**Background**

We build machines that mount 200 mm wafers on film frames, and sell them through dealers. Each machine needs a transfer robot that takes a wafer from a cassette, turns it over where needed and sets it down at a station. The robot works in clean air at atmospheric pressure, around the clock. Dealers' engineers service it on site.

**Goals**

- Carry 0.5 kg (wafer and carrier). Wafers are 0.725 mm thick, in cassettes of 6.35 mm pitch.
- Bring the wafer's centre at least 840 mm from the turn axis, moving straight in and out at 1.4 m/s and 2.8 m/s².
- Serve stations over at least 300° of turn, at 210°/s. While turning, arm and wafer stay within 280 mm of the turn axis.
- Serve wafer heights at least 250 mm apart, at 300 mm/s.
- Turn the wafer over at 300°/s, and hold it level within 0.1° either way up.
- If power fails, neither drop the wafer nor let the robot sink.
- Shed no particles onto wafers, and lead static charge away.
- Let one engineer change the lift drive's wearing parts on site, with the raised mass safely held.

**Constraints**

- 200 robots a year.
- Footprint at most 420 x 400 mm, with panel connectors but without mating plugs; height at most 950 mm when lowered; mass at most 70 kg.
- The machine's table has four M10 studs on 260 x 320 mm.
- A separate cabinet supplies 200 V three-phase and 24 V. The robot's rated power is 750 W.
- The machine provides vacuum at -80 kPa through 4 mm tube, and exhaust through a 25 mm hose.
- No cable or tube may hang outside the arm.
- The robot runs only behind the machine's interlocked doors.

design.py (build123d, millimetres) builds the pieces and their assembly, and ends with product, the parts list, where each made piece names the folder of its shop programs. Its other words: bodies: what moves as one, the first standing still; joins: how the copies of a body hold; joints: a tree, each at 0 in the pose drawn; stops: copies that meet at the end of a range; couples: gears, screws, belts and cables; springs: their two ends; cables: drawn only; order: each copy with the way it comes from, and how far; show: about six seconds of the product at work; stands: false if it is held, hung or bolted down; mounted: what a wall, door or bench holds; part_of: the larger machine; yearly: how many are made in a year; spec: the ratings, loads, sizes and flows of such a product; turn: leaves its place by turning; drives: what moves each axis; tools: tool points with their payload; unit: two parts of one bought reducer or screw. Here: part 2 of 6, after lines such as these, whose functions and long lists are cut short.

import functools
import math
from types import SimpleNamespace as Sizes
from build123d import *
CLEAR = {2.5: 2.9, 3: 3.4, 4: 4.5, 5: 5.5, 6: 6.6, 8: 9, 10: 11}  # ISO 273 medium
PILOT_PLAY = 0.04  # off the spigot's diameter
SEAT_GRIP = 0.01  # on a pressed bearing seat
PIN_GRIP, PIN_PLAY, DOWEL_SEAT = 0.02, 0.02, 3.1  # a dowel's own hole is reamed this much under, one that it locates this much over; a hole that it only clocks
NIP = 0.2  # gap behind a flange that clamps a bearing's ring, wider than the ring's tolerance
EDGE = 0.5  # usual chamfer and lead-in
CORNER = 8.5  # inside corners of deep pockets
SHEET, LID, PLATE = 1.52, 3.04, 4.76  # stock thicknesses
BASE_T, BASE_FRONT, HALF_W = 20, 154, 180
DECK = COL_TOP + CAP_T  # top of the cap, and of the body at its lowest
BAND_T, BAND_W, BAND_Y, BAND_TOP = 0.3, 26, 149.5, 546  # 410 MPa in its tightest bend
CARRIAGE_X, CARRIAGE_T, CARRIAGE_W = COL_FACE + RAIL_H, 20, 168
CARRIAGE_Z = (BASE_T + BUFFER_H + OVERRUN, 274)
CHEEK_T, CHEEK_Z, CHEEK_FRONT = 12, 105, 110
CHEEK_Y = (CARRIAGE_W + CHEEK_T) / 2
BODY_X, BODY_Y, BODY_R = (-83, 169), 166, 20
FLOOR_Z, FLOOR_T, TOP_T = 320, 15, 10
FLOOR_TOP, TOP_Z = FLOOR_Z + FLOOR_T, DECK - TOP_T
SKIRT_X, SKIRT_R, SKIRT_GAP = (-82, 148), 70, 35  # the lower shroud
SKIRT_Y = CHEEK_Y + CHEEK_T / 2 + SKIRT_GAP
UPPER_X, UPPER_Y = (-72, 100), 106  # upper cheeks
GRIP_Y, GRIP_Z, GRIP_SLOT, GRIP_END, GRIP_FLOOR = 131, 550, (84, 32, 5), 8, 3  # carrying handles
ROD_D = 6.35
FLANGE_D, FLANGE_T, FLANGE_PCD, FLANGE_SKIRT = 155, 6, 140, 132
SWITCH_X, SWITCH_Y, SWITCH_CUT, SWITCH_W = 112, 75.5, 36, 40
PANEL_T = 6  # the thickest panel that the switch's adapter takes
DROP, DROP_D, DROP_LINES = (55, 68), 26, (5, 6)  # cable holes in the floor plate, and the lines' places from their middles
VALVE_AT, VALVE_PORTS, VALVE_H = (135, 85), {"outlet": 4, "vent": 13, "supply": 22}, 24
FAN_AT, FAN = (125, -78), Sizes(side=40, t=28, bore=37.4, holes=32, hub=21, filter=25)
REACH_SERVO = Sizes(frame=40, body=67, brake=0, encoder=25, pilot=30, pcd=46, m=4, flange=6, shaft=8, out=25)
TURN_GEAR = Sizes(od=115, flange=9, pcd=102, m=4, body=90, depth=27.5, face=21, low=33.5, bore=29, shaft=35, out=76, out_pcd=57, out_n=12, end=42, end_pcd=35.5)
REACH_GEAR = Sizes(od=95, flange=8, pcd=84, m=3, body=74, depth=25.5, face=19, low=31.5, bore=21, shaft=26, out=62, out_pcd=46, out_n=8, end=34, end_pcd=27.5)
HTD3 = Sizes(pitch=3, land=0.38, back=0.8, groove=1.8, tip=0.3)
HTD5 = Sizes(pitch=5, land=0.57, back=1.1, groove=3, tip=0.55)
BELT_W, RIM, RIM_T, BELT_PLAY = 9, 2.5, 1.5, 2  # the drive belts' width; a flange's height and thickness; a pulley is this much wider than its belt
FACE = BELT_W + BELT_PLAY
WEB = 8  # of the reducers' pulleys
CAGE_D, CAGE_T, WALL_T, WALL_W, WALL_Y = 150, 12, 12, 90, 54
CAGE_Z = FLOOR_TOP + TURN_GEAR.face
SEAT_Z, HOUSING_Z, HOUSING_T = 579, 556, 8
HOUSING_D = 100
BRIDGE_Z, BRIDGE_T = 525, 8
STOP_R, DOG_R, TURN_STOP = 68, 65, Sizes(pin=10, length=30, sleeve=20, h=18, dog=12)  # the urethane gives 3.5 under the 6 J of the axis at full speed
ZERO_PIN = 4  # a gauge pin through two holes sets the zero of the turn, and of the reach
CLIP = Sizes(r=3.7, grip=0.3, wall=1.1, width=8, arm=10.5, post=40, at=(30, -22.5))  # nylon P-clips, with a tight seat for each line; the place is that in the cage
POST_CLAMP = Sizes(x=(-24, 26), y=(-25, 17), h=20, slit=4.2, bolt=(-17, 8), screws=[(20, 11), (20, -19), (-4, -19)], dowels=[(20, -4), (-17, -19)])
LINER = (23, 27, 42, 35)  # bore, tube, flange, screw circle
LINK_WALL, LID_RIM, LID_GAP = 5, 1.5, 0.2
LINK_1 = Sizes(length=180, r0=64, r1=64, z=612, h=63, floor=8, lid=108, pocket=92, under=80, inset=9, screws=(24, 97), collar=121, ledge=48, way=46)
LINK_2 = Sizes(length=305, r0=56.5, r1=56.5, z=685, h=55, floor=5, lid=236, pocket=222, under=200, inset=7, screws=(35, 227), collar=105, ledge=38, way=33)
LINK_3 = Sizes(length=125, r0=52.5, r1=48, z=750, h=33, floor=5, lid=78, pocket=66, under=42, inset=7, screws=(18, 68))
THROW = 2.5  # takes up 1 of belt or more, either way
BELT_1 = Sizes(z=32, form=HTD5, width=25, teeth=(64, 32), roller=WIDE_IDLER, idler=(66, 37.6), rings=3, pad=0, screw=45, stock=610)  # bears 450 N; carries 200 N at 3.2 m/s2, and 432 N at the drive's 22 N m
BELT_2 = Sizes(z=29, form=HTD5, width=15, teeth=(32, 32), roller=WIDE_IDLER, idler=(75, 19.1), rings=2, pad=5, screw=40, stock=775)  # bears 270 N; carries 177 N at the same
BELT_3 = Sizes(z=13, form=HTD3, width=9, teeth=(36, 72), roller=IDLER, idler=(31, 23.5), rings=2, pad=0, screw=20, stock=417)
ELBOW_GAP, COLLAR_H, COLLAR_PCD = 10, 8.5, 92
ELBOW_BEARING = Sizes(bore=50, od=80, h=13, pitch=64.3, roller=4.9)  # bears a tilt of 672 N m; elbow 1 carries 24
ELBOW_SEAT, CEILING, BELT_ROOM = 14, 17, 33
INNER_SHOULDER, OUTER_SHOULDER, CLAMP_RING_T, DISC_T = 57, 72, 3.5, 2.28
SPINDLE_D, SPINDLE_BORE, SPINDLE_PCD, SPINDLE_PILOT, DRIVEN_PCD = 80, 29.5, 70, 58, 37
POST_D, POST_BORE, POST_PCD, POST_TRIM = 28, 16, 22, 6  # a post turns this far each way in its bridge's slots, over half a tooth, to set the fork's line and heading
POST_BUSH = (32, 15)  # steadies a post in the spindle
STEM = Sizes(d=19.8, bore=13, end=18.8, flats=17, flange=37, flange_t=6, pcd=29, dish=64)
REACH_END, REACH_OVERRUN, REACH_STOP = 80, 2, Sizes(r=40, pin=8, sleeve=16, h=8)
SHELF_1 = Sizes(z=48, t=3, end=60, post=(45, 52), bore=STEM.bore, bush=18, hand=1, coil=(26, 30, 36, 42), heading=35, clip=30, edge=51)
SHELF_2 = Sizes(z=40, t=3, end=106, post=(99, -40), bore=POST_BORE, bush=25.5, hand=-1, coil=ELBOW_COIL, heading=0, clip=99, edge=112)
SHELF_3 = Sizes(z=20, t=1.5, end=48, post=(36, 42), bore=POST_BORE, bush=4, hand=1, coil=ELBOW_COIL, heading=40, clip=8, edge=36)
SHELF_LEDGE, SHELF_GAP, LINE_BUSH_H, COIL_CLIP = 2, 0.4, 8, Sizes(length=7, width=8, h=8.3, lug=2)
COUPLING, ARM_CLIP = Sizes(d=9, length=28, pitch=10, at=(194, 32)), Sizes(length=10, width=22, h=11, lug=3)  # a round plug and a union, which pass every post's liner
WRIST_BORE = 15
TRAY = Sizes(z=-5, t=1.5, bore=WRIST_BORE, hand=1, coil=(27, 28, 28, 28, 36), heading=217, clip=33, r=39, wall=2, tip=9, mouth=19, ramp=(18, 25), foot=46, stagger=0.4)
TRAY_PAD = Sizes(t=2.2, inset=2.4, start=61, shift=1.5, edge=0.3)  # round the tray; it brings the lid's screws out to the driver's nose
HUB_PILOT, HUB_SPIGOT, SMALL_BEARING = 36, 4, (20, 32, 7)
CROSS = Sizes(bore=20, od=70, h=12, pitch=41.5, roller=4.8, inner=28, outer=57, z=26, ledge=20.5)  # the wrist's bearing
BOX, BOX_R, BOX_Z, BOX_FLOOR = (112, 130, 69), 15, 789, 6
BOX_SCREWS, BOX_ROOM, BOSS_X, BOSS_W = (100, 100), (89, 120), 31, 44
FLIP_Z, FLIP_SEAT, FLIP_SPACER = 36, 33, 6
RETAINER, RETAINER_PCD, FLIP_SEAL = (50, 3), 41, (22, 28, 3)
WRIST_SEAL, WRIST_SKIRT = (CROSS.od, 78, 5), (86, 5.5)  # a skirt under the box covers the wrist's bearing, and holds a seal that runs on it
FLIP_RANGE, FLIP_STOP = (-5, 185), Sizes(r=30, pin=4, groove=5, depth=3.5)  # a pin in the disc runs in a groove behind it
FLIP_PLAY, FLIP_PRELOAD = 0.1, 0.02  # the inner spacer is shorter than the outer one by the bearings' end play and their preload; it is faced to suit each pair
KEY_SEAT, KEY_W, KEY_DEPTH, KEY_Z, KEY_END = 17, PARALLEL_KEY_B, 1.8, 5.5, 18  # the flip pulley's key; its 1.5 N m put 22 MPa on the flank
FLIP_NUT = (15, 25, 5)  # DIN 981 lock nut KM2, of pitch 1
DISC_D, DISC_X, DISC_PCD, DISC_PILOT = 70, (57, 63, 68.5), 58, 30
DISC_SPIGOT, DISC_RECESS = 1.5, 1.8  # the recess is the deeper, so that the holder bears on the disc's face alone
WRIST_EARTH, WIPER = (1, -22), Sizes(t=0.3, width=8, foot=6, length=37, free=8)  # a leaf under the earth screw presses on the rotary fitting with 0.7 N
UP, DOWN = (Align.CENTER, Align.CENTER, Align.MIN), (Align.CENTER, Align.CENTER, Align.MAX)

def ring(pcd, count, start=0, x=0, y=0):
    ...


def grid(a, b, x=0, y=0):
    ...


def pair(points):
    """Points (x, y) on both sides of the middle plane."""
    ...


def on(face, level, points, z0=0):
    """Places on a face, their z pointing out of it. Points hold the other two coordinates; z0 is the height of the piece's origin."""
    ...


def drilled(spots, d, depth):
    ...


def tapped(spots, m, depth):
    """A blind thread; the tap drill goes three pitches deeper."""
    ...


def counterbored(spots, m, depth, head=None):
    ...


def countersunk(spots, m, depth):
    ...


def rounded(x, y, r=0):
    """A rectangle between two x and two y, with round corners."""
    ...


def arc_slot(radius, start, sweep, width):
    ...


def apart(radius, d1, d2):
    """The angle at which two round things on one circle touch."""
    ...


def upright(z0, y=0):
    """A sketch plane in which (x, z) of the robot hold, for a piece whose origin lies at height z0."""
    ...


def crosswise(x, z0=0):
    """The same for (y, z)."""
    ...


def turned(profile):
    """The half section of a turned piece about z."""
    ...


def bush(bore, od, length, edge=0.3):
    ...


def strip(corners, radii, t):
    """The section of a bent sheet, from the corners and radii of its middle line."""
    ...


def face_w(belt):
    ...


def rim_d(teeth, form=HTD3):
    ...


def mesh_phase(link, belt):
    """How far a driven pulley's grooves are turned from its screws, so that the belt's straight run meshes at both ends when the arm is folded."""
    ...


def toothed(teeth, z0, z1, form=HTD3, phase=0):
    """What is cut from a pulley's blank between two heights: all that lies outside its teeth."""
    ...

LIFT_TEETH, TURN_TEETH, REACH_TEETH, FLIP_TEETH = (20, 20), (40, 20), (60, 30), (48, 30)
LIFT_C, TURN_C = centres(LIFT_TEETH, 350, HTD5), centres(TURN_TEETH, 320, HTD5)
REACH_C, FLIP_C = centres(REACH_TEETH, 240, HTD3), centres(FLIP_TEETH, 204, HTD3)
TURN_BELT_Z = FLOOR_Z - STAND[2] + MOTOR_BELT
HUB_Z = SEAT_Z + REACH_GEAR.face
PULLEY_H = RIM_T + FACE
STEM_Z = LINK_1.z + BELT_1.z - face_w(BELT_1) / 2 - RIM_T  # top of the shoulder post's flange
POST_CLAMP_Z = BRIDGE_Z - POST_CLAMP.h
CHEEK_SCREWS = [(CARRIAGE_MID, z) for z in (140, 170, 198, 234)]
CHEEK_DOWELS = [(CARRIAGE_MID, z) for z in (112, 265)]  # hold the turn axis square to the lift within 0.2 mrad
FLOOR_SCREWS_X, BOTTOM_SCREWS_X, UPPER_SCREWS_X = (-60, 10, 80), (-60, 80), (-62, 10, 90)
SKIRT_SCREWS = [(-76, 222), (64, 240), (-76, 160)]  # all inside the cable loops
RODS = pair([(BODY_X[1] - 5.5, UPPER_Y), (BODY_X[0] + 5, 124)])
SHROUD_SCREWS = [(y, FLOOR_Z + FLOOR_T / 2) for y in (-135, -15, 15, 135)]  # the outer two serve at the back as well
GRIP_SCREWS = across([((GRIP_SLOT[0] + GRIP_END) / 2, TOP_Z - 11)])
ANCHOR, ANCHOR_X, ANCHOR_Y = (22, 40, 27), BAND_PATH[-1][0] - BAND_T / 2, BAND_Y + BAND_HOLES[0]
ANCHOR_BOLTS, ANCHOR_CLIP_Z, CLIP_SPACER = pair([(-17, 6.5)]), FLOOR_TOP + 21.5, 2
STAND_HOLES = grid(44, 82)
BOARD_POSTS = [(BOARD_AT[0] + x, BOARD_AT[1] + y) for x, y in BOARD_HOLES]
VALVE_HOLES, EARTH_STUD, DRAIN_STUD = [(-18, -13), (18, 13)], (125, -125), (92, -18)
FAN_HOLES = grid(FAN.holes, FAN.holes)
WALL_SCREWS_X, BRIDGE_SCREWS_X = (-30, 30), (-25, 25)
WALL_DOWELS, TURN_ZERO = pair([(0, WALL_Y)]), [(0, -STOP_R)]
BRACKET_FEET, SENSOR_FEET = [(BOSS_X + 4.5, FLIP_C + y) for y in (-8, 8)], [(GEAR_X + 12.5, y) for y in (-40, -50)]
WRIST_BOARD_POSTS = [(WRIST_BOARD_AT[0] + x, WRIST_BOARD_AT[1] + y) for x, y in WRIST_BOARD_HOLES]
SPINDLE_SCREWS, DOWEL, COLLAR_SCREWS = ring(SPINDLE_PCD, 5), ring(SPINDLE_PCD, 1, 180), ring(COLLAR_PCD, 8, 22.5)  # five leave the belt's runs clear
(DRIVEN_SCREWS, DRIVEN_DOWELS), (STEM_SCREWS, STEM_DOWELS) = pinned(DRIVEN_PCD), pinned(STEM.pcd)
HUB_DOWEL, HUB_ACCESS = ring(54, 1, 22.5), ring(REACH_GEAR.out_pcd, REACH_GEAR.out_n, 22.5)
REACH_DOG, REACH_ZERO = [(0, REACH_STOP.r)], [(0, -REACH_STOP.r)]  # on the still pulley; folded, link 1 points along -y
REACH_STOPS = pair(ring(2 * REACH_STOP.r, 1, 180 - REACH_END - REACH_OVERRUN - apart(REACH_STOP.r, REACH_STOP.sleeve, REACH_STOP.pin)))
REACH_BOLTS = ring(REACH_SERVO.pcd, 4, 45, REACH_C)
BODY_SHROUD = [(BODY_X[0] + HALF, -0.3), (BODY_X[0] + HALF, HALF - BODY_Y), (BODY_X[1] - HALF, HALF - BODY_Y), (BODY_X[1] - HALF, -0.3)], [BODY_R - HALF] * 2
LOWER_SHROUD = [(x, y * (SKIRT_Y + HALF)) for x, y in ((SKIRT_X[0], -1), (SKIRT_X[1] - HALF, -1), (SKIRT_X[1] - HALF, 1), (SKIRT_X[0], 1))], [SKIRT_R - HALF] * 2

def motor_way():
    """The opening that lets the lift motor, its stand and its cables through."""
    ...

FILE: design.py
def make_lower_cheek():
    with BuildPart() as cheek:
        with BuildSketch(upright(CHEEK_Z, CHEEK_T / 2)) as outline:
            Polygon((CARRIAGE_X, CHEEK_Z), (CHEEK_FRONT, CHEEK_Z), (CHEEK_FRONT, FLOOR_Z), (SKIRT_X[0], FLOOR_Z), (SKIRT_X[0], CARRIAGE_Z[1]), (CARRIAGE_X, CARRIAGE_Z[1]), align=None)
            fillet(outline.vertices().sort_by_distance((SKIRT_X[0], CARRIAGE_Z[1]))[0], CORNER)
            add(rounded((-45, 50), (CHEEK_Z + 30, FLOOR_Z - 35), 15), mode=Mode.SUBTRACT)
        extrude(amount=CHEEK_T)
        drilled(on("+Y", CHEEK_T / 2, CHEEK_SCREWS, CHEEK_Z), CLEAR[6], CHEEK_T)
        drilled(on("+Y", CHEEK_T / 2, CHEEK_DOWELS, CHEEK_Z), 6 + PIN_PLAY, CHEEK_T)
        drilled(on("+Y", CHEEK_T / 2, SKIRT_SCREWS, CHEEK_Z), 3, CHEEK_T)
        tapped(on("+Z", FLOOR_Z, [(x, 0) for x in FLOOR_SCREWS_X], CHEEK_Z), 6, 14)
        tapped(on("-Z", 0, [(x, 0) for x in BOTTOM_SCREWS_X]), 4, 10)
    return cheek.part


def make_bottom_plate():
    with BuildPart() as plate:
        with BuildSketch() as outline:
            add(rounded((SKIRT_X[0], SKIRT_X[1] - SHEET - 0.5), (0.5 - SKIRT_Y, SKIRT_Y - 0.5)))
            fillet(outline.vertices().group_by(Axis.X)[-1], SKIRT_R - SHEET - 0.5)
            add(motor_way(), mode=Mode.SUBTRACT)
        extrude(amount=PLATE)
        countersunk(on("-Z", 0, pair([(x, CHEEK_Y) for x in BOTTOM_SCREWS_X])), 4, PLATE)
    return plate.part


def make_lower_shroud():
    z0 = CHEEK_Z - PLATE
    with BuildPart() as shroud:
        extrude(strip(*LOWER_SHROUD, SHEET), FLOOR_Z - z0 - 0.5, dir=(0, 0, 1))
        for face, s in (("-Y", -1), ("+Y", 1)):
            drilled(on(face, s * SKIRT_Y + s * SHEET, SKIRT_SCREWS, z0), CLEAR[3], SHEET)
    return shroud.part


# ---- Body ----
def body_outline(inset=0):
    return rounded((BODY_X[0] + inset, BODY_X[1] - inset), (inset - BODY_Y, BODY_Y - inset), BODY_R - inset)


def make_floor_plate():
    inset = SHEET + 0.04
    with BuildPart() as plate:
        with BuildSketch():
            add(body_outline(inset))
            Circle(TURN_GEAR.body / 2, mode=Mode.SUBTRACT)
            for s in (-1, 1):  # the cable loops come in here
                add(rounded((ANCHOR_X - 2, ANCHOR_X + 12), (s * (BAND_Y - 16), s * HALF_W), 5), mode=Mode.SUBTRACT)
            with Locations(*pair([DROP])):
                Circle(DROP_D / 2, mode=Mode.SUBTRACT)
            with Locations(FAN_AT):
                Circle(FAN.bore / 2, mode=Mode.SUBTRACT)
        extrude(amount=FLOOR_T)
        chamfer(plate.edges().group_by(Axis.Z)[-1].filter_by(lambda e: e.is_closed), EDGE)
        drilled(on("+Z", FLOOR_T, ring(TURN_GEAR.pcd, 12, 15)), 4, FLOOR_T)
        drilled(on("+Z", FLOOR_T, [(TURN_C + x, y) for x, y in STAND_HOLES]), 6, FLOOR_T)
        counterbored(on("+Z", FLOOR_T, pair([(x, CHEEK_Y) for x in FLOOR_SCREWS_X])), 6, FLOOR_T)
        tapped(on("+Z", FLOOR_T, [EARTH_STUD, DRAIN_STUD] + pair([(ANCHOR_X + x, ANCHOR_Y + y) for x, y in ANCHOR_BOLTS])), 4, 10)
        drilled(on("+Z", FLOOR_T, [(-STOP_R, 0)]), TURN_STOP.pin - PIN_GRIP, FLOOR_T)
        drilled(on("+Z", FLOOR_T, TURN_ZERO), ZERO_PIN + PIN_PLAY, 8)
        tapped(on("+Z", FLOOR_T, BOARD_POSTS + [(VALVE_AT[0] + x, VALVE_AT[1] + y) for x, y in VALVE_HOLES] + [(FAN_AT[0] + x, FAN_AT[1] + y) for x, y in FAN_HOLES]), 3, 8)
        counterbored(on("-Z", 0, pair([(x, UPPER_Y) for x in UPPER_SCREWS_X])), 5, FLOOR_T)
        drilled(on("-Z", 0, RODS), CLEAR[3], FLOOR_T)
        tapped(on("+X", BODY_X[1] - inset, SHROUD_SCREWS, FLOOR_Z) + on("-X", BODY_X[0] + inset, SHROUD_SCREWS[::3], FLOOR_Z), 3, 8)
    return plate.part


def make_upper_cheek():
    with BuildPart() as cheek:
        with BuildSketch(upright(FLOOR_TOP, CHEEK_T / 2)):
            add(rounded(UPPER_X, (FLOOR_TOP, TOP_Z)))
            add(rounded((UPPER_X[0] + 18, UPPER_X[1] - 18), (FLOOR_TOP + 22, TOP_Z - 22), 10), mode=Mode.SUBTRACT)
        extrude(amount=CHEEK_T)
        drilled(on("+Y", CHEEK_T / 2, GRIP_SCREWS, FLOOR_TOP), CLEAR[4], CHEEK_T)
        tapped(on("-Z", 0, [(x, 0) for x in UPPER_SCREWS_X]), 5, 13)
        tapped(on("+Z", TOP_Z, [(x, 0) for x in UPPER_SCREWS_X], FLOOR_TOP), 4, 12)
    return cheek.part


def make_handle_pocket():
    """Closes the body behind a carrying handle; its back lies on an upper cheek, at y = 0."""
    length, width, r = GRIP_SLOT
    back = UPPER_Y + CHEEK_T / 2
    z0, depth = GRIP_Z + 2 - GRIP_FLOOR, BODY_Y - SHEET - 0.28 - back
    with BuildPart() as pocket:
        extrude(Pos(0, 0, z0) * rounded((-length / 2 - GRIP_END, length / 2 + GRIP_END), (0, depth), 1), TOP_Z - z0 - 0.3)
        extrude(Pos(0, 0, z0 + GRIP_FLOOR) * rounded((-length / 2, length / 2), (GRIP_Y - width / 2 - back, depth + 2 * r), r), TOP_Z - z0, mode=Mode.SUBTRACT)
        tapped(on("-Y", 0, GRIP_SCREWS), 4, 10)
    return pocket.part


def make_stay_rod():
    with BuildPart() as rod:
        Cylinder(ROD_D / 2, TOP_Z - FLOOR_TOP, align=UP)
        tapped(on("-Z", 0, [(0, 0)]) + on("+Z", TOP_Z - FLOOR_TOP, [(0, 0)]), 3, 8)
    return rod.part


def make_front_body_shroud():
    # One half, which pulls off sideways for board, valve and belts
    with BuildPart() as shroud:
        extrude(strip(*BODY_SHROUD, SHEET), TOP_Z - FLOOR_Z - 0.3, dir=(0, 0, 1))
        with BuildSketch(upright(FLOOR_Z)):  # finger room under the handle
            add(rounded((-GRIP_SLOT[0] / 2, GRIP_SLOT[0] / 2), (GRIP_Z, DECK), 1))
        extrude(amount=BODY_Y, mode=Mode.SUBTRACT)
        drilled(on("+X", BODY_X[1], SHROUD_SCREWS[:2], FLOOR_Z) + on("-X", BODY_X[0], SHROUD_SCREWS[:1], FLOOR_Z), CLEAR[3], SHEET)
    return shroud.part


def make_rear_body_shroud():
    with BuildPart() as shroud:
        add(mirror(make_front_body_shroud(), Plane.XZ, mode=Mode.PRIVATE))
    return shroud.part


def make_top_plate():
    with BuildPart() as plate:
        with BuildSketch():
            add(body_outline())
            Circle(FLANGE_SKIRT / 2, mode=Mode.SUBTRACT)
            with Locations(*pair([(0, GRIP_Y)])):
                RectangleRounded(*GRIP_SLOT, mode=Mode.SUBTRACT)
        extrude(amount=TOP_T)
        chamfer(plate.edges().group_by(Axis.Z)[-1], 1)
        with BuildSketch():  # panel cut-outs
            with Locations(*pair([(SWITCH_X, SWITCH_Y)])):
                RectangleRounded(SWITCH_CUT, SWITCH_CUT, 3.5)
        extrude(amount=TOP_T, mode=Mode.SUBTRACT)
        with BuildSketch():
            with Locations(*pair([(SWITCH_X, SWITCH_Y)])):
                RectangleRounded(SWITCH_CUT + 11, SWITCH_CUT + 11, CORNER)
        extrude(amount=TOP_T - PANEL_T, mode=Mode.SUBTRACT)
        drilled(on("+Z", TOP_T, ring(FLANGE_PCD, 8)), 3, TOP_T)
        counterbored(on("+Z", TOP_T, pair([(x, UPPER_Y) for x in UPPER_SCREWS_X])), 4, TOP_T)
        counterbored(on("+Z", TOP_T, RODS), 3, TOP_T)
    return plate.part


# Only a cover, on which the hub's V-ring runs: the turn axis runs in its reducer's crossed roller bearing alone, which bears 258 N m and carries 40
SHOULDER_FLANGE = [(REACH_GEAR.out + 2, -2, EDGE), (FLANGE_SKIRT - 0.2, -2, EDGE), (FLANGE_SKIRT - 0.2, 0), (FLANGE_D, 0), (FLANGE_D, FLANGE_T, EDGE), (REACH_GEAR.out + 2, FLANGE_T, EDGE)]


def make_shoulder_flange():
    with BuildPart() as flange:
        revolve(turned(SHOULDER_FLANGE), Axis.Z)
        counterbored(on("+Z", FLANGE_T, ring(FLANGE_PCD, 8)), 3, FLANGE_T)
    return flange.part


# ---- Turn cage and shoulder drive
TURN_PLATE = [(LINER[1] + 0.2, 0), (TURN_GEAR.out + PILOT_PLAY, 0), (TURN_GEAR.out + PILOT_PLAY, -0.7), (CAGE_D, -0.7), (CAGE_D, CAGE_T, EDGE), (LINER[1] + 0.2, CAGE_T, EDGE)]
LINER_L = CAGE_Z + CAGE_T - TURN_BELT_Z + 13.5
CABLE_LINER = [(LINER[0], -LINER_L, 0.8), (LINER[1], -LINER_L, EDGE), (LINER[1], 0), (LINER[2], 0), (LINER[2], 3), (LINER[0], 3, 1)]
HOUSING_H = SEAT_Z - HOUSING_Z
REACH_HOUSING = [(REACH_GEAR.body, 0, EDGE), (CAGE_D, 0, EDGE), (CAGE_D, HOUSING_T, EDGE), (HOUSING_D, HOUSING_T), (HOUSING_D, HOUSING_H, EDGE), (REACH_GEAR.body, HOUSING_H, EDGE)]
HUB_H = LINK_1.z - HUB_Z
HUB_SEAT = HUB_H + HUB_SPIGOT - SMALL_BEARING[2]
SHOULDER_HUB = [(REACH_GEAR.shaft + 1.5, -0.8), (REACH_GEAR.shaft + 5 - PILOT_PLAY, -0.8, 0.3), (REACH_GEAR.shaft + 5 - PILOT_PLAY, 0), (REACH_GEAR.out, 0, EDGE), (REACH_GEAR.out, HUB_H, EDGE), (HUB_PILOT - PILOT_PLAY, HUB_H),
                (HUB_PILOT - PILOT_PLAY, HUB_H + HUB_SPIGOT, EDGE), (SMALL_BEARING[1], HUB_H + HUB_SPIGOT, EDGE), (SMALL_BEARING[1], HUB_SEAT), (REACH_GEAR.shaft + 1.5, HUB_SEAT)]


def make_turn_plate():
    with BuildPart() as plate:
        revolve(turned(TURN_PLATE), Axis.Z)
        counterbored(on("+Z", CAGE_T, ring(TURN_GEAR.out_pcd, TURN_GEAR.out_n)), 4, CAGE_T, 5.4)
        drilled(on("+Z", CAGE_T, ring(LINER[3], 3) + [CLIP.at]), 3, CAGE_T + 1)
        drilled(on("+Z", CAGE_T, [(DOG_R, 0)]), TURN_STOP.dog - PIN_GRIP, CAGE_T + 1)
        drilled(on("+Z", CAGE_T, WALL_DOWELS + TURN_ZERO), 4 + PIN_PLAY, CAGE_T + 1)
        counterbored(on("-Z", -0.7, pair([(x, WALL_Y) for x in WALL_SCREWS_X])), 4, CAGE_T + 1)
    return plate.part


def make_cable_liner():
    with BuildPart() as liner:
        revolve(turned(CABLE_LINER), Axis.Z)
        drilled(on("+Z", 3, ring(LINER[3], 3)), CLEAR[3], 3)
    return liner.part


def make_cage_wall():
    z0 = CAGE_Z + CAGE_T
    with BuildPart() as wall:
        with BuildSketch(upright(z0, WALL_T / 2)):
            add(rounded((-WALL_W / 2, WALL_W / 2), (z0, HOUSING_Z)))
            add(rounded((-22, 22), (z0 + 25, BRIDGE_Z - 20), 12), mode=Mode.SUBTRACT)
        extrude(amount=WALL_T)
        counterbored(on("+Y", WALL_T / 2, [(x, BRIDGE_Z + BRIDGE_T / 2) for x in BRIDGE_SCREWS_X], z0), 4, WALL_T)
        tapped(on("-Z", 0, [(x, 0) for x in WALL_SCREWS_X]) + on("+Z", HOUSING_Z, [(x, 0) for x in WALL_SCREWS_X], z0), 4, 11)
        drilled(on("-Z", 0, [(0, 0)]) + on("+Z", HOUSING_Z, [(0, 0)], z0), 4 - PIN_GRIP, 8)
        drilled(on("+Y", WALL_T / 2, [(0, BRIDGE_Z + BRIDGE_T / 2)], z0), 4 + PIN_PLAY, WALL_T)
        drilled(on("+Y", WALL_T / 2, [(POST_CLAMP.bolt[0], POST_CLAMP_Z + POST_CLAMP.bolt[1])], z0), 11, WALL_T)  # for the post clamp's screw
    return wall.part


def make_reach_bridge():
    """Carries the shoulder's still post, and the reach motor in slots that tighten its belt."""
    half = WALL_Y - WALL_T / 2
    with BuildPart() as bridge:
        with BuildSketch():
            Polygon((-36, -half), (45, -half), (74, -23), (74, 23), (45, half), (-36, half), align=None)
            for spots, d in (([(REACH_C, 0)], REACH_SERVO.pilot + 0.2), (REACH_BOLTS, CLEAR[4])):
                with Locations(*spots):
                    SlotCenterToCenter(3, d, mode=Mode.SUBTRACT)
        extrude(amount=BRIDGE_T)
        drilled(on("+Z", BRIDGE_T, [(0, 0)]), REACH_GEAR.bore, BRIDGE_T)
        counterbored(on("+Z", BRIDGE_T, POST_CLAMP.screws), 4, BRIDGE_T)
        drilled(on("+Z", BRIDGE_T, POST_CLAMP.dowels), 5 - PIN_GRIP, BRIDGE_T)
        for face, s in (("-Y", -1), ("+Y", 1)):
            tapped(on(face, s * half, [(x, BRIDGE_T / 2) for x in BRIDGE_SCREWS_X]), 4, 11)
            drilled(on(face, s * half, [(0, BRIDGE_T / 2)]), 4 - PIN_GRIP, 8)
    return bridge.part


def make_post_clamp():
    """Squeezes the hexagon at the shoulder post's foot, so that the post holds without play and still draws out upward."""
    clamp = POST_CLAMP
    with BuildPart() as block:
        with BuildSketch() as plan:
            add(rounded(clamp.x, clamp.y, 2))
            RegularPolygon((STEM.flats + PILOT_PLAY) / 2, 6, major_radius=False, mode=Mode.SUBTRACT)
            fillet(plan.vertices().filter_by(lambda v: math.hypot(v.X, v.Y) < STEM.flats and v.X > -STEM.flats / 2), 2.1)
            add(rounded((clamp.x[0], 0), (-clamp.slit / 2, clamp.slit / 2)), mode=Mode.SUBTRACT)
        extrude(amount=clamp.h)
        tapped(on("+Z", clamp.h, clamp.screws), 4, 10)
        drilled(on("+Z", clamp.h, clamp.dowels), 5 + PIN_PLAY, 6.5)
        drilled(on("+Y", clamp.y[1], [clamp.bolt]), CLEAR[6], clamp.y[1])
        tapped(on("+Y", -clamp.slit / 2, [clamp.bolt]), 6, 13)
    return block.part


def make_reach_housing():
    with BuildPart() as housing:
        revolve(turned(REACH_HOUSING), Axis.Z)
        tapped(on("+Z", HOUSING_H, ring(REACH_GEAR.pcd, 12, 15)), 3, 10)
        counterbored(on("+Z", HOUSING_T, pair([(x, WALL_Y) for x in WALL_SCREWS_X])), 4, HOUSING_T)
        drilled(on("+Z", HOUSING_T, WALL_DOWELS), 4 + PIN_PLAY, HOUSING_T)
    return housing.part


def make_shoulder_hub():
    with BuildPart() as hub:
        revolve(turned(SHOULDER_HUB), Axis.Z)
        drilled(on("+Z", HUB_H, ring(REACH_GEAR.out_pcd, REACH_GEAR.out_n)), CLEAR[4], HUB_H)
        drilled(on("+Z", HUB_H, HUB_DOWEL), 3 - PIN_GRIP, HUB_H)
    return hub.part


def input_blank(gear, teeth, form):
    """A pulley that cups over a reducer's input end, whose face lies at z = 0."""
    d, bore = rim_d(teeth, form), gear.bore + 0.5
    return [(bore, -WEB), (d, -WEB), (d, 5, 0.3), (gear.end + PILOT_PLAY, 5, EDGE), (gear.end + PILOT_PLAY, 0), (bore, 0)]


def input_pulley(gear, teeth, form):
    with BuildPart() as pulley:
        revolve(turned(input_blank(gear, teeth, form)), Axis.Z)
        extrude(*toothed(teeth, -WEB, 5 - RIM_T, form), mode=Mode.SUBTRACT)
        drilled(on("-Z", -WEB, ring(gear.end_pcd, 6)), CLEAR[3], WEB)
    return pulley.part


def make_turn_pulley():
    return input_pulley(TURN_GEAR, TURN_TEETH[0], HTD5)


def make_reach_pulley():
    return input_pulley(REACH_GEAR, REACH_TEETH[0], HTD3)


# The post and its pulley take the whole torque of the reach drive; z = 0 is the top of the post's flange
STEM_FOOT, STEM_SEAT, STEM_HEX, STEM_TOP = POST_CLAMP_Z - STEM_Z, HUB_Z + HUB_SEAT - STEM_Z, POST_CLAMP.h + 1, RIM_T + WEB
SHOULDER_POST = [(STEM.bore, STEM_FOOT, EDGE), (STEM.end, STEM_FOOT, EDGE), (STEM.end, STEM_FOOT + STEM_HEX), (STEM.d, STEM_FOOT + STEM_HEX), (STEM.d, STEM_SEAT - 2), (SMALL_BEARING[0], STEM_SEAT - 1),
                 (SMALL_BEARING[0], STEM_SEAT + SMALL_BEARING[2]), (SMALL_BEARING[0] + 3.5, STEM_SEAT + SMALL_BEARING[2]), (SMALL_BEARING[0] + 3.5, -STEM.flange_t), (STEM.flange, -STEM.flange_t, 0.3),
                 (STEM.flange, 0, 0.3), (SMALL_BEARING[0] - PILOT_PLAY, 0), (SMALL_BEARING[0] - PILOT_PLAY, STEM_TOP, EDGE), (STEM.bore, STEM_TOP, EDGE)]
SHOULDER_RIM = rim_d(BELT_1.teeth[0], BELT_1.form)
SHOULDER_BLANK = [(SMALL_BEARING[0], 0, 0.3), (SHOULDER_RIM, 0), (SHOULDER_RIM, face_w(BELT_1)), (STEM.dish, face_w(BELT_1), 1), (STEM.dish, WEB), (SMALL_BEARING[0], WEB, 0.3)]


def make_shoulder_post():
    with BuildPart() as tube:
        revolve(turned(SHOULDER_POST), Axis.Z)
        with BuildSketch(Plane.XY.offset(STEM_FOOT)):
            Circle(STEM.d)
            RegularPolygon(STEM.flats / 2, 6, major_radius=False, mode=Mode.SUBTRACT)
        extrude(amount=STEM_HEX, mode=Mode.SUBTRACT)
        drilled(on("+Z", 0, STEM_SCREWS), 4, STEM.flange_t)
        drilled(on("+Z", 0, STEM_DOWELS), 4 - PIN_GRIP, STEM.flange_t)
    return tube.part


def make_shoulder_pulley():
    with BuildPart() as pulley:
        revolve(turned(SHOULDER_BLANK), Axis.Z)
        extrude(*toothed(BELT_1.teeth[0], 0, face_w(BELT_1), BELT_1.form), mode=Mode.SUBTRACT)
        drilled(on("+Z", WEB, STEM_SCREWS), CLEAR[4], WEB)
        drilled(on("+Z", WEB, STEM_DOWELS), 4 + PIN_PLAY, WEB)
        drilled(on("+Z", WEB, HUB_ACCESS), CLEAR[8], WEB)
        drilled(on("-Z", 0, REACH_DOG), REACH_STOP.pin - PIN_GRIP, 10.5)
        drilled(on("-Z", 0, REACH_ZERO), ZERO_PIN + PIN_PLAY, face_w(BELT_1))
    return pulley.part


def make_shoulder_belt_flange():
    """Lies between post and pulley, under the belt."""
    with BuildPart() as disc:
        with BuildSketch():
            Circle(SHOULDER_RIM / 2)
            for spots, d in (([(0, 0)], SMALL_BEARING[0] + 0.3), (STEM_SCREWS + STEM_DOWELS + REACH_ZERO, CLEAR[4]), (HUB_ACCESS + REACH_DOG, CLEAR[8])):
                with Locations(*spots):
                    Circle(d / 2, mode=Mode.SUBTRACT)
        extrude(amount=SHEET)
    return disc.part


# ---- Links: x runs from the inner axis to the outer one ----
def link_outline(link, inset=0, start=-100, end=500, bosses=(), corner=CORNER):
    """The link's plan, drawn in by inset, cut off at start and end, and dented by screw bosses."""
    r0, r1 = link.r0 - inset, link.r1 - inset
    s = (r0 - r1) / link.length
    c = math.sqrt(1 - s * s)
    a, b = (r0 * s, r0 * c), (link.length + r1 * s, r1 * c)
    boss_r = link.inset - LINK_WALL + 4.5
    with BuildSketch() as plan:
        with BuildLine():
            ThreePointArc(a, (-r0, 0), (a[0], -a[1]))
            Line((a[0], -a[1]), (b[0], -b[1]))
            ThreePointArc((b[0], -b[1]), (link.length + r1, 0), b)
            Line(b, a)
        make_face()
        add(rounded((start, end), (-100, 100)), mode=Mode.INTERSECT)
        if bosses:
            with Locations(*bosses):
                Circle(boss_r, mode=Mode.SUBTRACT)
        sharp = [v for v in plan.vertices() if min(abs(v.X - start), abs(v.X - end)) < 0.001
                 or any(abs(math.dist((v.X, v.Y), p) - boss_r) < 0.001 and abs(v.Y - p[1]) > 0.001 for p in bosses if p[1] == 0)
                 or any(abs(math.dist((v.X, v.Y), p) - boss_r) < 0.001 and abs(v.Y - p[1]) < 1 for p in bosses if p[1])]
        if sharp:
            fillet(sharp, corner)
    return plan.sketch


def edge_points(link, xs, inset):
    return pair([(x, link.r0 + (link.r1 - link.r0) * x / link.length - inset) for x in xs])


def lid_screws(link):
    return edge_points(link, link.screws, link.inset)


def under_screws(link, inset=None):
    inset = inset or link.inset
    if link is LINK_3:
        return edge_points(link, (link.length - 52, link.length - 20), inset)
    return edge_points(link, [link.length - 65], inset) + [(link.length + link.r1 - inset, 0)]


def shelf_seat(link):
    """Leaves a ledge round the link's inner end."""
    return link_outline(link, LINK_WALL - SHELF_LEDGE, end=-LINK_WALL)


def top_pocket(link, end):
    return link_outline(link, LINK_WALL, end=end, bosses=edge_points(link, link.screws[:1], LINK_WALL))


def way_out(shelf, along):
    """A place on the straight that leaves a coil."""
    return Rot(0, 0, shelf.heading) * Pos(along, -shelf.hand * shelf.coil[-1], shelf.z + shelf.t)


def lug_y(clip):
    return -clip.width / 2 - 3.5


def shelf_posts(shelf):
    """The first stands under the lug of the coil's clip."""
    return [tuple((way_out(shelf, shelf.clip) * Pos(0, lug_y(COIL_CLIP))).position)[:2], shelf.post]

def link_shell(link, belt, shelf, ceiling):
    """A link pocketed from above at its inner end and from below at its outer end; the belt passes where the pockets meet."""
    with BuildPart() as shell:
        extrude(link_outline(link), link.h)
        chamfer(shell.edges().group_by(Axis.Z)[-1] + shell.edges().group_by(Axis.Z)[0], EDGE)
        extrude(Pos(0, 0, link.h - LID) * link_outline(link, LID_RIM, end=link.lid), LID, mode=Mode.SUBTRACT)
        extrude(Pos(0, 0, link.floor) * top_pocket(link, link.pocket), link.h, mode=Mode.SUBTRACT)
        extrude(Pos(0, 0, shelf.z) * shelf_seat(link), link.h, mode=Mode.SUBTRACT)
        if belt.pad:  # more thread for the idler's screw
            with Locations((*belt.idler, link.floor)):
                Cylinder(belt.roller.foot / 2 + THROW, belt.pad, align=UP)
        extrude(link_outline(link, LID_RIM, start=link.under - LID_RIM), LID, mode=Mode.SUBTRACT)
        extrude(link_outline(link, LINK_WALL, start=link.under, bosses=under_screws(link, LINK_WALL)), ceiling, mode=Mode.SUBTRACT)
        tapped(on("+Z", link.h - LID, lid_screws(link)) + on("-Z", LID, under_screws(link)), 3, 6.5)
        drilled(on("-Z", 0, [(belt.idler[0] + THROW, belt.idler[1])]), belt.roller.m, link.floor + belt.pad)
        drilled(on("-Z", 0, shelf_posts(shelf)), 3, link.floor)
    return shell.part


BRIDGE_HOLES, POST_BRIDGE = grid(22, 84), (36, 96)
ARM_CLIP_SCREW = [(COUPLING.at[0], COUPLING.at[1] + lug_y(ARM_CLIP))]
TRAY_AXIS, TRAY_DEPTH = Pos(LINK_3.length, 0), LID - TRAY.z - TRAY.t
TRAY_CLIP = TRAY_AXIS * way_out(TRAY, TRAY.clip) * Pos(0, 0, TRAY_DEPTH)
TRAY_SCREW = TRAY_CLIP * Pos(0, lug_y(COIL_CLIP))


def elbow_end(link):
    """The belt's room, the bearing bore and the threads at a link's elbow."""
    x, top = link.length, link.h
    with BuildSketch() as room:
        with Locations((x, 0)):
            Circle(BELT_ROOM)
        Polygon((link.under, -link.way), (x, -BELT_ROOM), (x, BELT_ROOM), (link.under, link.way), align=None)
        fillet(room.vertices().group_by(Axis.X)[0], CORNER)
    extrude(room.sketch, top - CEILING, dir=(0, 0, 1), mode=Mode.SUBTRACT)
    bore = [(0, -CEILING), (OUTER_SHOULDER, -CEILING), (OUTER_SHOULDER, -ELBOW_SEAT), (ELBOW_BEARING.od, -ELBOW_SEAT), (ELBOW_BEARING.od, -EDGE), (ELBOW_BEARING.od + 2 * EDGE, 0), (0, 0)]
    revolve(Pos(x, 0, top) * turned(bore), Axis((x, 0, 0), (0, 0, 1)), mode=Mode.SUBTRACT)
    tapped(on("+Z", top, [(x + u, v) for u, v in COLLAR_SCREWS]), 4, 10)
    tapped(on("-Z", top - link.ledge, [(x + u, v) for u, v in BRIDGE_HOLES]), 4, 9)


def spindle_end(link):
    """Pilot, screws and dowel for the spindle that carries a link; the pilot's bore passes over the still pulley."""
    drilled(on("+Z", link.floor, [(0, 0)]), SPINDLE_PILOT, link.floor)
    countersunk(on("+Z", link.floor, SPINDLE_SCREWS), 4, link.floor)
    drilled(on("+Z", link.floor, DOWEL), DOWEL_SEAT, link.floor)


def make_first_link():
    with BuildPart() as link:
        add(link_shell(LINK_1, BELT_1, SHELF_1, LINK_1.h - LINK_1.ledge))
        elbow_end(LINK_1)
        drilled(on("-Z", 0, [(0, 0)]), HUB_PILOT, HUB_SPIGOT + 0.1)
        drilled(on("-Z", 0, [(0, 0)]), SMALL_BEARING[1] - 3.5, LINK_1.floor)  # shuts the post's bearing in
        counterbored(on("+Z", LINK_1.floor, ring(REACH_GEAR.out_pcd, REACH_GEAR.out_n)), 4, LINK_1.floor, 2.4)
        drilled(on("+Z", LINK_1.floor, HUB_DOWEL), DOWEL_SEAT, LINK_1.floor)
        drilled(on("+Z", LINK_1.floor, REACH_STOPS), REACH_STOP.pin - PIN_GRIP, LINK_1.floor)
        drilled(on("+Z", LINK_1.floor, [(REACH_STOP.r, 0)]), ZERO_PIN + PIN_PLAY, 5)
    return link.part


def make_second_link():
    with BuildPart() as link:
        add(link_shell(LINK_2, BELT_2, SHELF_2, LINK_2.h - LINK_2.ledge))
        elbow_end(LINK_2)
        spindle_end(LINK_2)
        drilled(on("-Z", 0, ARM_CLIP_SCREW), 3, LINK_2.floor)
    return link.part


def make_third_link():
    x = LINK_3.length
    with BuildPart() as link:
        add(link_shell(LINK_3, BELT_3, SHELF_3, CROSS.ledge))
        spindle_end(LINK_3)
        seat = [(0, CROSS.ledge), (CROSS.pitch + 6, CROSS.ledge), (CROSS.pitch + 6, CROSS.z), (CROSS.od, CROSS.z), (CROSS.od, LINK_3.h - EDGE), (CROSS.od + 2 * EDGE, LINK_3.h), (0, LINK_3.h)]
        revolve(Pos(x, 0) * turned(seat), Axis((x, 0, 0), (0, 0, 1)), mode=Mode.SUBTRACT)
        drilled(on("+Z", CROSS.z, ring(CROSS.outer, 6, 0, x)), 3, CROSS.z - CROSS.ledge)
    return link.part


def coil_shelf(link, belt, shelf):
    # Lies on the link's ledge and two standoffs, and shuts the coil off from belt, pulley and idler
    with BuildPart() as plate:
        with BuildSketch():
            add(offset(top_pocket(link, shelf.end), -SHELF_GAP, mode=Mode.PRIVATE))
            add(offset(shelf_seat(link), -SHELF_GAP, mode=Mode.PRIVATE))
            Circle(POST_D / 2, mode=Mode.SUBTRACT)
            with Locations((belt.idler[0] + THROW, belt.idler[1])):  # for the eccentric
                Circle(belt.roller.bearing[0] / 2 + THROW + SHELF_GAP, mode=Mode.SUBTRACT)
        extrude(amount=shelf.t)
        drilled(on("+Z", shelf.t, shelf_posts(shelf)), CLEAR[3], shelf.t)
    return plate.part


def make_first_shelf():
    return coil_shelf(LINK_1, BELT_1, SHELF_1)


def make_second_shelf():
    return coil_shelf(LINK_2, BELT_2, SHELF_2)


def make_third_shelf():
    return coil_shelf(LINK_3, BELT_3, SHELF_3)


def top_lid(link):
    with BuildPart() as lid:
        extrude(link_outline(link, LID_RIM + LID_GAP, end=link.lid - LID_GAP), LID)
        countersunk(on("+Z", LID, lid_screws(link)), 3, LID)
    return lid.part


def bottom_lid_outline(link):
    return link_outline(link, LID_RIM + LID_GAP, start=link.under - LID_RIM + LID_GAP)


def bottom_lid(link):
    with BuildPart() as lid:
        extrude(bottom_lid_outline(link), LID)
        countersunk(on("-Z", 0, under_screws(link)), 3, LID)
    return lid.part


def make_first_top_lid():
    return top_lid(LINK_1)


def make_second_top_lid():
    return top_lid(LINK_2)


def make_third_top_lid():
    return top_lid(LINK_3)


def make_first_bottom_lid():
    return bottom_lid(LINK_1)


def make_second_bottom_lid():
    return bottom_lid(LINK_2)


def tray_outline(r, tip):
    """A circle about the wrist's axis, drawn out to a round tip."""
    x, y, _ = tip.position - TRAY_AXIS.position
    return TRAY_AXIS * Rot(0, 0, math.degrees(math.atan2(y, x))) * link_outline(Sizes(length=math.hypot(x, y), r0=r, r1=TRAY.tip, inset=0))


def make_third_bottom_lid():
    # Its tray holds the wrist's coil, 1.2 clear of the pulley's flange, and its rim keeps the coil from the belt
    with BuildPart() as lid:
        extrude(bottom_lid_outline(LINK_3), LID)
        extrude(Pos(-TRAY_PAD.shift, 0) * link_outline(LINK_3, TRAY_PAD.inset, start=TRAY_PAD.start), -TRAY_PAD.t)
        chamfer(lid.edges().group_by(Axis.Z)[0], TRAY_PAD.edge)
        extrude(tray_outline(TRAY.r + TRAY.wall, TRAY_SCREW), TRAY.z)
        chamfer(lid.edges().group_by(Axis.Z)[0], EDGE)
        extrude(Pos(0, 0, LID) * tray_outline(TRAY.r, TRAY_AXIS * way_out(TRAY, TRAY.mouth)), -TRAY_DEPTH, mode=Mode.SUBTRACT)
        countersunk(on("-Z", -TRAY_PAD.t, under_screws(LINK_3)), 3, LID + TRAY_PAD.t)
        drilled([TRAY_SCREW], 3, LID - TRAY.z)
    return lid.part


# ---- Elbows: z = 0 is the top of the carrying link
CLAMP_Z, SPINDLE_END, SPINDLE_NECK, SPINDLE_TOP = ELBOW_BEARING.h - ELBOW_SEAT, NIP - ELBOW_SEAT, 4.5, ELBOW_GAP + 3
SPINDLE = [(SPINDLE_BORE, SPINDLE_END, EDGE), (ELBOW_BEARING.bore, SPINDLE_END, EDGE), (ELBOW_BEARING.bore, CLAMP_Z), (INNER_SHOULDER, CLAMP_Z, EDGE), (INNER_SHOULDER, SPINDLE_NECK), (SPINDLE_D, SPINDLE_NECK, 0.3),
           (SPINDLE_D, ELBOW_GAP, 0.3), (SPINDLE_PILOT - PILOT_PLAY, ELBOW_GAP), (SPINDLE_PILOT - PILOT_PLAY, SPINDLE_TOP, EDGE), (POST_BUSH[0], SPINDLE_TOP, EDGE),
           (POST_BUSH[0], SPINDLE_TOP - POST_BUSH[1]), (SPINDLE_BORE, SPINDLE_TOP - POST_BUSH[1])]
CLAMP_RING = bush(SPINDLE_BORE, INNER_SHOULDER, CLAMP_RING_T)
DRIVEN_TOP, DRIVEN_RIM = -ELBOW_SEAT - CLAMP_RING_T, rim_d(BELT_1.teeth[1], BELT_1.form)


def collar_profile(link):
    spigot, recess = ELBOW_BEARING.od - PILOT_PLAY, SPINDLE_D + 1
    return [(OUTER_SHOULDER, CLAMP_Z), (spigot, CLAMP_Z, 0.3), (spigot, NIP), (link.collar, NIP), (link.collar, COLLAR_H, 1), (recess, COLLAR_H, EDGE), (recess, SPINDLE_NECK - 1), (OUTER_SHOULDER, SPINDLE_NECK - 1, EDGE)]


def collar(link):
    """Presses the bearing's split outer ring shut, and holds the seal that runs on the spindle's neck."""
    with BuildPart() as disc:
        revolve(turned(collar_profile(link)), Axis.Z)
        counterbored(on("+Z", COLLAR_H, COLLAR_SCREWS), 4, COLLAR_H)
    return disc.part


def make_first_collar():
    return collar(LINK_1)


def make_second_collar():
    return collar(LINK_2)


def make_spindle():
    with BuildPart() as spindle:
        revolve(turned(SPINDLE), Axis.Z)
        drilled(on("+Z", ELBOW_GAP, SPINDLE_SCREWS), 4, ELBOW_GAP - SPINDLE_NECK)
        drilled(on("+Z", ELBOW_GAP, DOWEL), 3 - PIN_GRIP, ELBOW_GAP - SPINDLE_NECK)
        tapped(on("-Z", SPINDLE_END, DRIVEN_SCREWS), 3, 8.5)
        drilled(on("-Z", SPINDLE_END, DRIVEN_DOWELS), 3 - PIN_GRIP, 6)
    return spindle.part


def make_clamp_ring():
    """Clamps the bearing's inner ring, and is the driven pulley's upper flange."""
    with BuildPart() as disc:
        revolve(turned(CLAMP_RING), Axis.Z)
        drilled(on("+Z", CLAMP_RING_T, DRIVEN_SCREWS), CLEAR[3], CLAMP_RING_T)
        drilled(on("+Z", CLAMP_RING_T, DRIVEN_DOWELS), 3 + PIN_PLAY, CLAMP_RING_T)
    return disc.part


def driven_blank(belt):
    low = DRIVEN_TOP - face_w(belt)
    return [(SPINDLE_BORE, low, 0.3), (DRIVEN_RIM, low), (DRIVEN_RIM, DRIVEN_TOP), (SPINDLE_BORE, DRIVEN_TOP, 0.3)]


def driven_pulley(link, belt):
    with BuildPart() as pulley:
        revolve(turned(driven_blank(belt)), Axis.Z)
        extrude(*toothed(belt.teeth[1], DRIVEN_TOP - face_w(belt), DRIVEN_TOP, belt.form, mesh_phase(link, belt)), mode=Mode.SUBTRACT)
        drilled(on("+Z", DRIVEN_TOP, DRIVEN_SCREWS), CLEAR[3], face_w(belt))
        drilled(on("+Z", DRIVEN_TOP, DRIVEN_DOWELS), 3 + PIN_PLAY, 7)
    return pulley.part


def make_driven_pulley():
    return driven_pulley(LINK_1, BELT_1)


def make_narrow_driven_pulley():
    return driven_pulley(LINK_2, BELT_2)


def belt_flange(bore, od, screws):
    """A pulley's lower flange."""
    with BuildPart() as disc:
        Cylinder(od / 2, DISC_T, align=UP)
        Hole(bore / 2)
        countersunk(on("-Z", 0, screws), 3, DISC_T)
    return disc.part


def make_elbow_belt_flange():
    return belt_flange(POST_D + 0.8, DRIVEN_RIM, DRIVEN_SCREWS)


def post_top(belt):
    return ELBOW_GAP + belt.z + face_w(belt) / 2


def post_blank(link, belt):
    top, d = post_top(belt), rim_d(belt.teeth[0], belt.form)
    seat = top - face_w(belt) - RIM_T
    return [(POST_BORE, -link.ledge, EDGE), (POST_D, -link.ledge, EDGE), (POST_D, seat), (d, seat, 0.3), (d, top), (POST_BORE, top, EDGE)]


def elbow_post(link, belt):
    """Stands on a link's bridge and leads the lines through the joint; its head is the still pulley of the next link's belt."""
    top = post_top(belt)
    with BuildPart() as tube:
        revolve(turned(post_blank(link, belt)), Axis.Z)
        extrude(*toothed(belt.teeth[0], top - face_w(belt), top, belt.form), mode=Mode.SUBTRACT)
        tapped(on("-Z", -link.ledge, ring(POST_PCD, 6, 30)), 3, 8.5)
    return tube.part


def make_first_elbow_post():
    return elbow_post(LINK_1, BELT_2)


def make_second_elbow_post():
    return elbow_post(LINK_2, BELT_3)


def plain(profile):
    with BuildPart() as piece:
        revolve(turned(profile), Axis.Z)
    return piece.part


def make_post_bridge():
    with BuildPart() as bridge:
        with BuildSketch():
            add(rounded(*((-s / 2, s / 2) for s in POST_BRIDGE), 5))
            for k in range(6):
                add(arc_slot(POST_PCD / 2, 30 + 60 * k - POST_TRIM, 2 * POST_TRIM, CLEAR[3]), mode=Mode.SUBTRACT)
        extrude(amount=PLATE)
        drilled(on("-Z", 0, [(0, 0)]), POST_BORE + 0.2, PLATE)  # the post's liner runs on through it
        drilled(on("-Z", 0, BRIDGE_HOLES), CLEAR[4], PLATE)
    return bridge.part


def idler_rings(belt):
    """The heights of an idler's bearings in its link."""
    return [belt.z + (k - belt.rings / 2) * belt.roller.bearing[2] for k in range(belt.rings)]


def eccentric_height(link, belt):
    return belt.screw - link.floor - belt.pad + 0.5


def eccentric_profile(link, belt):
    roller, d = belt.roller, belt.roller.bearing[0] + SEAT_GRIP
    seat, top = idler_rings(belt)[0] - link.floor - belt.pad, eccentric_height(link, belt)
    step = [(roller.foot, seat - 1.5, 0.3), (roller.shoulder, seat - 1.5)] if roller.foot > roller.shoulder else []
    return [(0, 0), (roller.foot, 0, 0.3), *step, (roller.shoulder, seat), (d, seat), (d, top, 0.3), (0, top)]


def eccentric(link, belt):
    """Turned on its screw by a pin in the small hole, it presses the idler into the belt."""
    top = eccentric_height(link, belt)
    with BuildPart() as stud:
        revolve(turned(eccentric_profile(link, belt)), Axis.Z)
        drilled(on("+Z", top, [(THROW, 0)]), belt.roller.m + 0.2, top)
        drilled(on("+Z", top, [(2.7 - belt.roller.bearing[0] / 2, 0)]), 2.5, 5)
    return stud.part


def make_first_eccentric():
    return eccentric(LINK_1, BELT_1)


def make_second_eccentric():
    return eccentric(LINK_2, BELT_2)


def make_third_eccentric():
    return eccentric(LINK_3, BELT_3)


WRIST_LOW, WRIST_RECESS, WRIST_HUB = BELT_3.z - FACE / 2, 7, 34
WRIST_FLANGE_SCREWS = ring(53, 3)
WRIST_BLANK = [(40, WRIST_LOW, EDGE), (rim_d(BELT_3.teeth[1]), WRIST_LOW), (rim_d(BELT_3.teeth[1]), WRIST_LOW + PULLEY_H, 0.3), (WRIST_HUB, WRIST_LOW + PULLEY_H), (WRIST_HUB, CROSS.z), (CROSS.bore - PILOT_PLAY, CROSS.z),
               (CROSS.bore - PILOT_PLAY, CROSS.z + 3, EDGE), (WRIST_BORE, CROSS.z + 3, EDGE), (WRIST_BORE, WRIST_LOW + WRIST_RECESS, EDGE), (40, WRIST_LOW + WRIST_RECESS)]


def make_wrist_pulley():
    with BuildPart() as pulley:
        revolve(turned(WRIST_BLANK), Axis.Z)
        extrude(*toothed(BELT_3.teeth[1], WRIST_LOW, WRIST_LOW + FACE, BELT_3.form, mesh_phase(LINK_3, BELT_3)), mode=Mode.SUBTRACT)
        drilled(on("+Z", CROSS.z, ring(CROSS.inner, 6)), CLEAR[3], CROSS.z)
        tapped(on("-Z", WRIST_LOW, WRIST_FLANGE_SCREWS), 3, 7)
    return pulley.part


def make_wrist_belt_flange():
    return belt_flange(WRIST_BLANK[0][0], WRIST_BLANK[1][0], WRIST_FLANGE_SCREWS)


# ---- Wrist ----
BOX_FRONT = BOX[0] / 2
RETAINER_X = BOX_FRONT - RETAINER[1]
FLIP_HUB = 3
FLIP_DRAW = FLIP_PLAY + FLIP_PRELOAD  # the lock nut draws the inner rings together by this much
FLIP_STEP, FLIP_SHOULDER = FLIP_SEAT + 2 * NIP, RETAINER_X - FLIP_DRAW  # the ends of the bearings' seat; the pulley's hub stays clear of the step
FLIP_PULLEY_X = FLIP_SEAT - FLIP_HUB
FLIP_END = FLIP_PULLEY_X - KEY_END
FLIP_THREAD = [(FLIP_NUT[0], FLIP_END, 0.8), (FLIP_NUT[0], FLIP_PULLEY_X - PULLEY_H - 0.1), (FLIP_NUT[0] - 1.4, FLIP_PULLEY_X - PULLEY_H - 0.1), (FLIP_NUT[0] - 1.4, FLIP_PULLEY_X - FACE)]
FLIP_SHAFT = [(5, FLIP_END), *FLIP_THREAD, (KEY_SEAT - 0.02, FLIP_PULLEY_X - FACE), (KEY_SEAT - 0.02, FLIP_STEP), (SMALL_BEARING[0], FLIP_STEP, EDGE), (SMALL_BEARING[0], FLIP_SHOULDER), (FLIP_SEAL[0], FLIP_SHOULDER, 0.2),
              (FLIP_SEAL[0], DISC_X[0]), (DISC_D, DISC_X[0], EDGE), (DISC_D, DISC_X[1], EDGE), (DISC_PILOT - PILOT_PLAY, DISC_X[1]), (DISC_PILOT - PILOT_PLAY, DISC_X[1] + DISC_SPIGOT, 0.3), (4.2, DISC_X[1] + DISC_SPIGOT),
              (4.2, FLIP_END + 7), (5, FLIP_END + 7)]
FLIP_BLANK = [(KEY_SEAT, -FLIP_HUB, 0.3), (SMALL_BEARING[0] + 3.5, -FLIP_HUB), (SMALL_BEARING[0] + 3.5, 0), (rim_d(FLIP_TEETH[0]), 0), (rim_d(FLIP_TEETH[0]), PULLEY_H, 0.3), (KEY_SEAT, PULLEY_H, 0.3)]
FLIP_RETAINER = bush(FLIP_SEAL[1], RETAINER[0] - 0.2, RETAINER[1])
FLIP_INNER_SPACER = bush(SMALL_BEARING[0] + 0.1, SMALL_BEARING[0] + 3.5, FLIP_SPACER - FLIP_DRAW)
FLIP_OUTER_SPACER = bush(SMALL_BEARING[1] - 3.5, SMALL_BEARING[1] - 0.1, FLIP_SPACER)
SEAL_ROOM, PORT_ROOM = (21, 2.6), (7.8, 1.1)  # for O-rings 18 x 1.5 and 4.5 x 1.5


def box_outline():
    return rounded((-BOX[0] / 2, BOX[0] / 2), (-BOX[1] / 2, BOX[1] / 2), BOX_R)


def make_wrist_box():
    with BuildPart() as box:
        extrude(box_outline(), BOX[2])
        chamfer(box.edges().group_by(Axis.Z)[0], EDGE)
        with BuildSketch(Plane.XY.offset(BOX_FLOOR)) as room:
            add(rounded((-BOX_ROOM[0] / 2, BOX_ROOM[0] / 2), (-BOX_ROOM[1] / 2, BOX_ROOM[1] / 2)))
            add(rounded((BOSS_X, BOX[0]), (-BOSS_W / 2, BOSS_W / 2)), mode=Mode.SUBTRACT)
            fillet(room.vertices().filter_by(lambda v: abs(v.X - BOSS_X) > 1), CORNER)
        extrude(amount=BOX[2], mode=Mode.SUBTRACT)
        revolve(turned([(WRIST_SEAL[1], -WRIST_SKIRT[1], EDGE), (WRIST_SKIRT[0], -WRIST_SKIRT[1], EDGE), (WRIST_SKIRT[0], 0), (WRIST_SEAL[1], 0)]), Axis.Z)
        Cylinder(WRIST_HUB / 2, 1, align=DOWN)  # on the bearing's inner ring
        Cylinder((CROSS.bore - PILOT_PLAY) / 2, 4, align=DOWN)
        drilled(on("+Z", BOX_FLOOR, [(0, 0)]), WRIST_BORE, BOX_FLOOR + 4)
        countersunk(on("+Z", BOX_FLOOR, ring(CROSS.inner, 6)), 3, BOX_FLOOR + 1)
        drilled(on("+Z", BOX_FLOOR, BRACKET_FEET + SENSOR_FEET + WRIST_BOARD_POSTS), 3, BOX_FLOOR)
        drilled(on("+Z", BOX_FLOOR, [WRIST_EARTH]), 4, BOX_FLOOR)
        tapped(on("+Z", BOX[2], grid(*BOX_SCREWS)), 3, 6.5)
        recess = RETAINER_X - NIP
        bore = [(0, BOSS_X), (SMALL_BEARING[1] - 3.5, BOSS_X), (SMALL_BEARING[1] - 3.5, FLIP_SEAT), (SMALL_BEARING[1], FLIP_SEAT), (SMALL_BEARING[1], recess - EDGE), (SMALL_BEARING[1] + 2 * EDGE, recess),
                (RETAINER[0], recess), (RETAINER[0], BOX_FRONT), (0, BOX_FRONT)]
        revolve(crosswise(0, -FLIP_Z) * turned(bore), Axis((0, 0, FLIP_Z), (1, 0, 0)), mode=Mode.SUBTRACT)
        tapped(on("+X", recess, ring(RETAINER_PCD, 4, 45, 0, FLIP_Z)), 3, 6.5)
        short = apart(FLIP_STOP.r, FLIP_STOP.groove, -FLIP_STOP.pin)
        groove = arc_slot(FLIP_STOP.r, 180 + FLIP_RANGE[0] + short, FLIP_RANGE[1] - FLIP_RANGE[0] - 2 * short, FLIP_STOP.groove)
        extrude(crosswise(BOX_FRONT, -FLIP_Z) * groove, FLIP_STOP.depth, dir=(-1, 0, 0), mode=Mode.SUBTRACT)
    return box.part


def make_wrist_lid():
    with BuildPart() as lid:
        extrude(box_outline(), LID)
        chamfer(lid.edges().group_by(Axis.Z)[-1], EDGE)
        countersunk(on("+Z", LID, grid(*BOX_SCREWS)), 3, LID)
    return lid.part
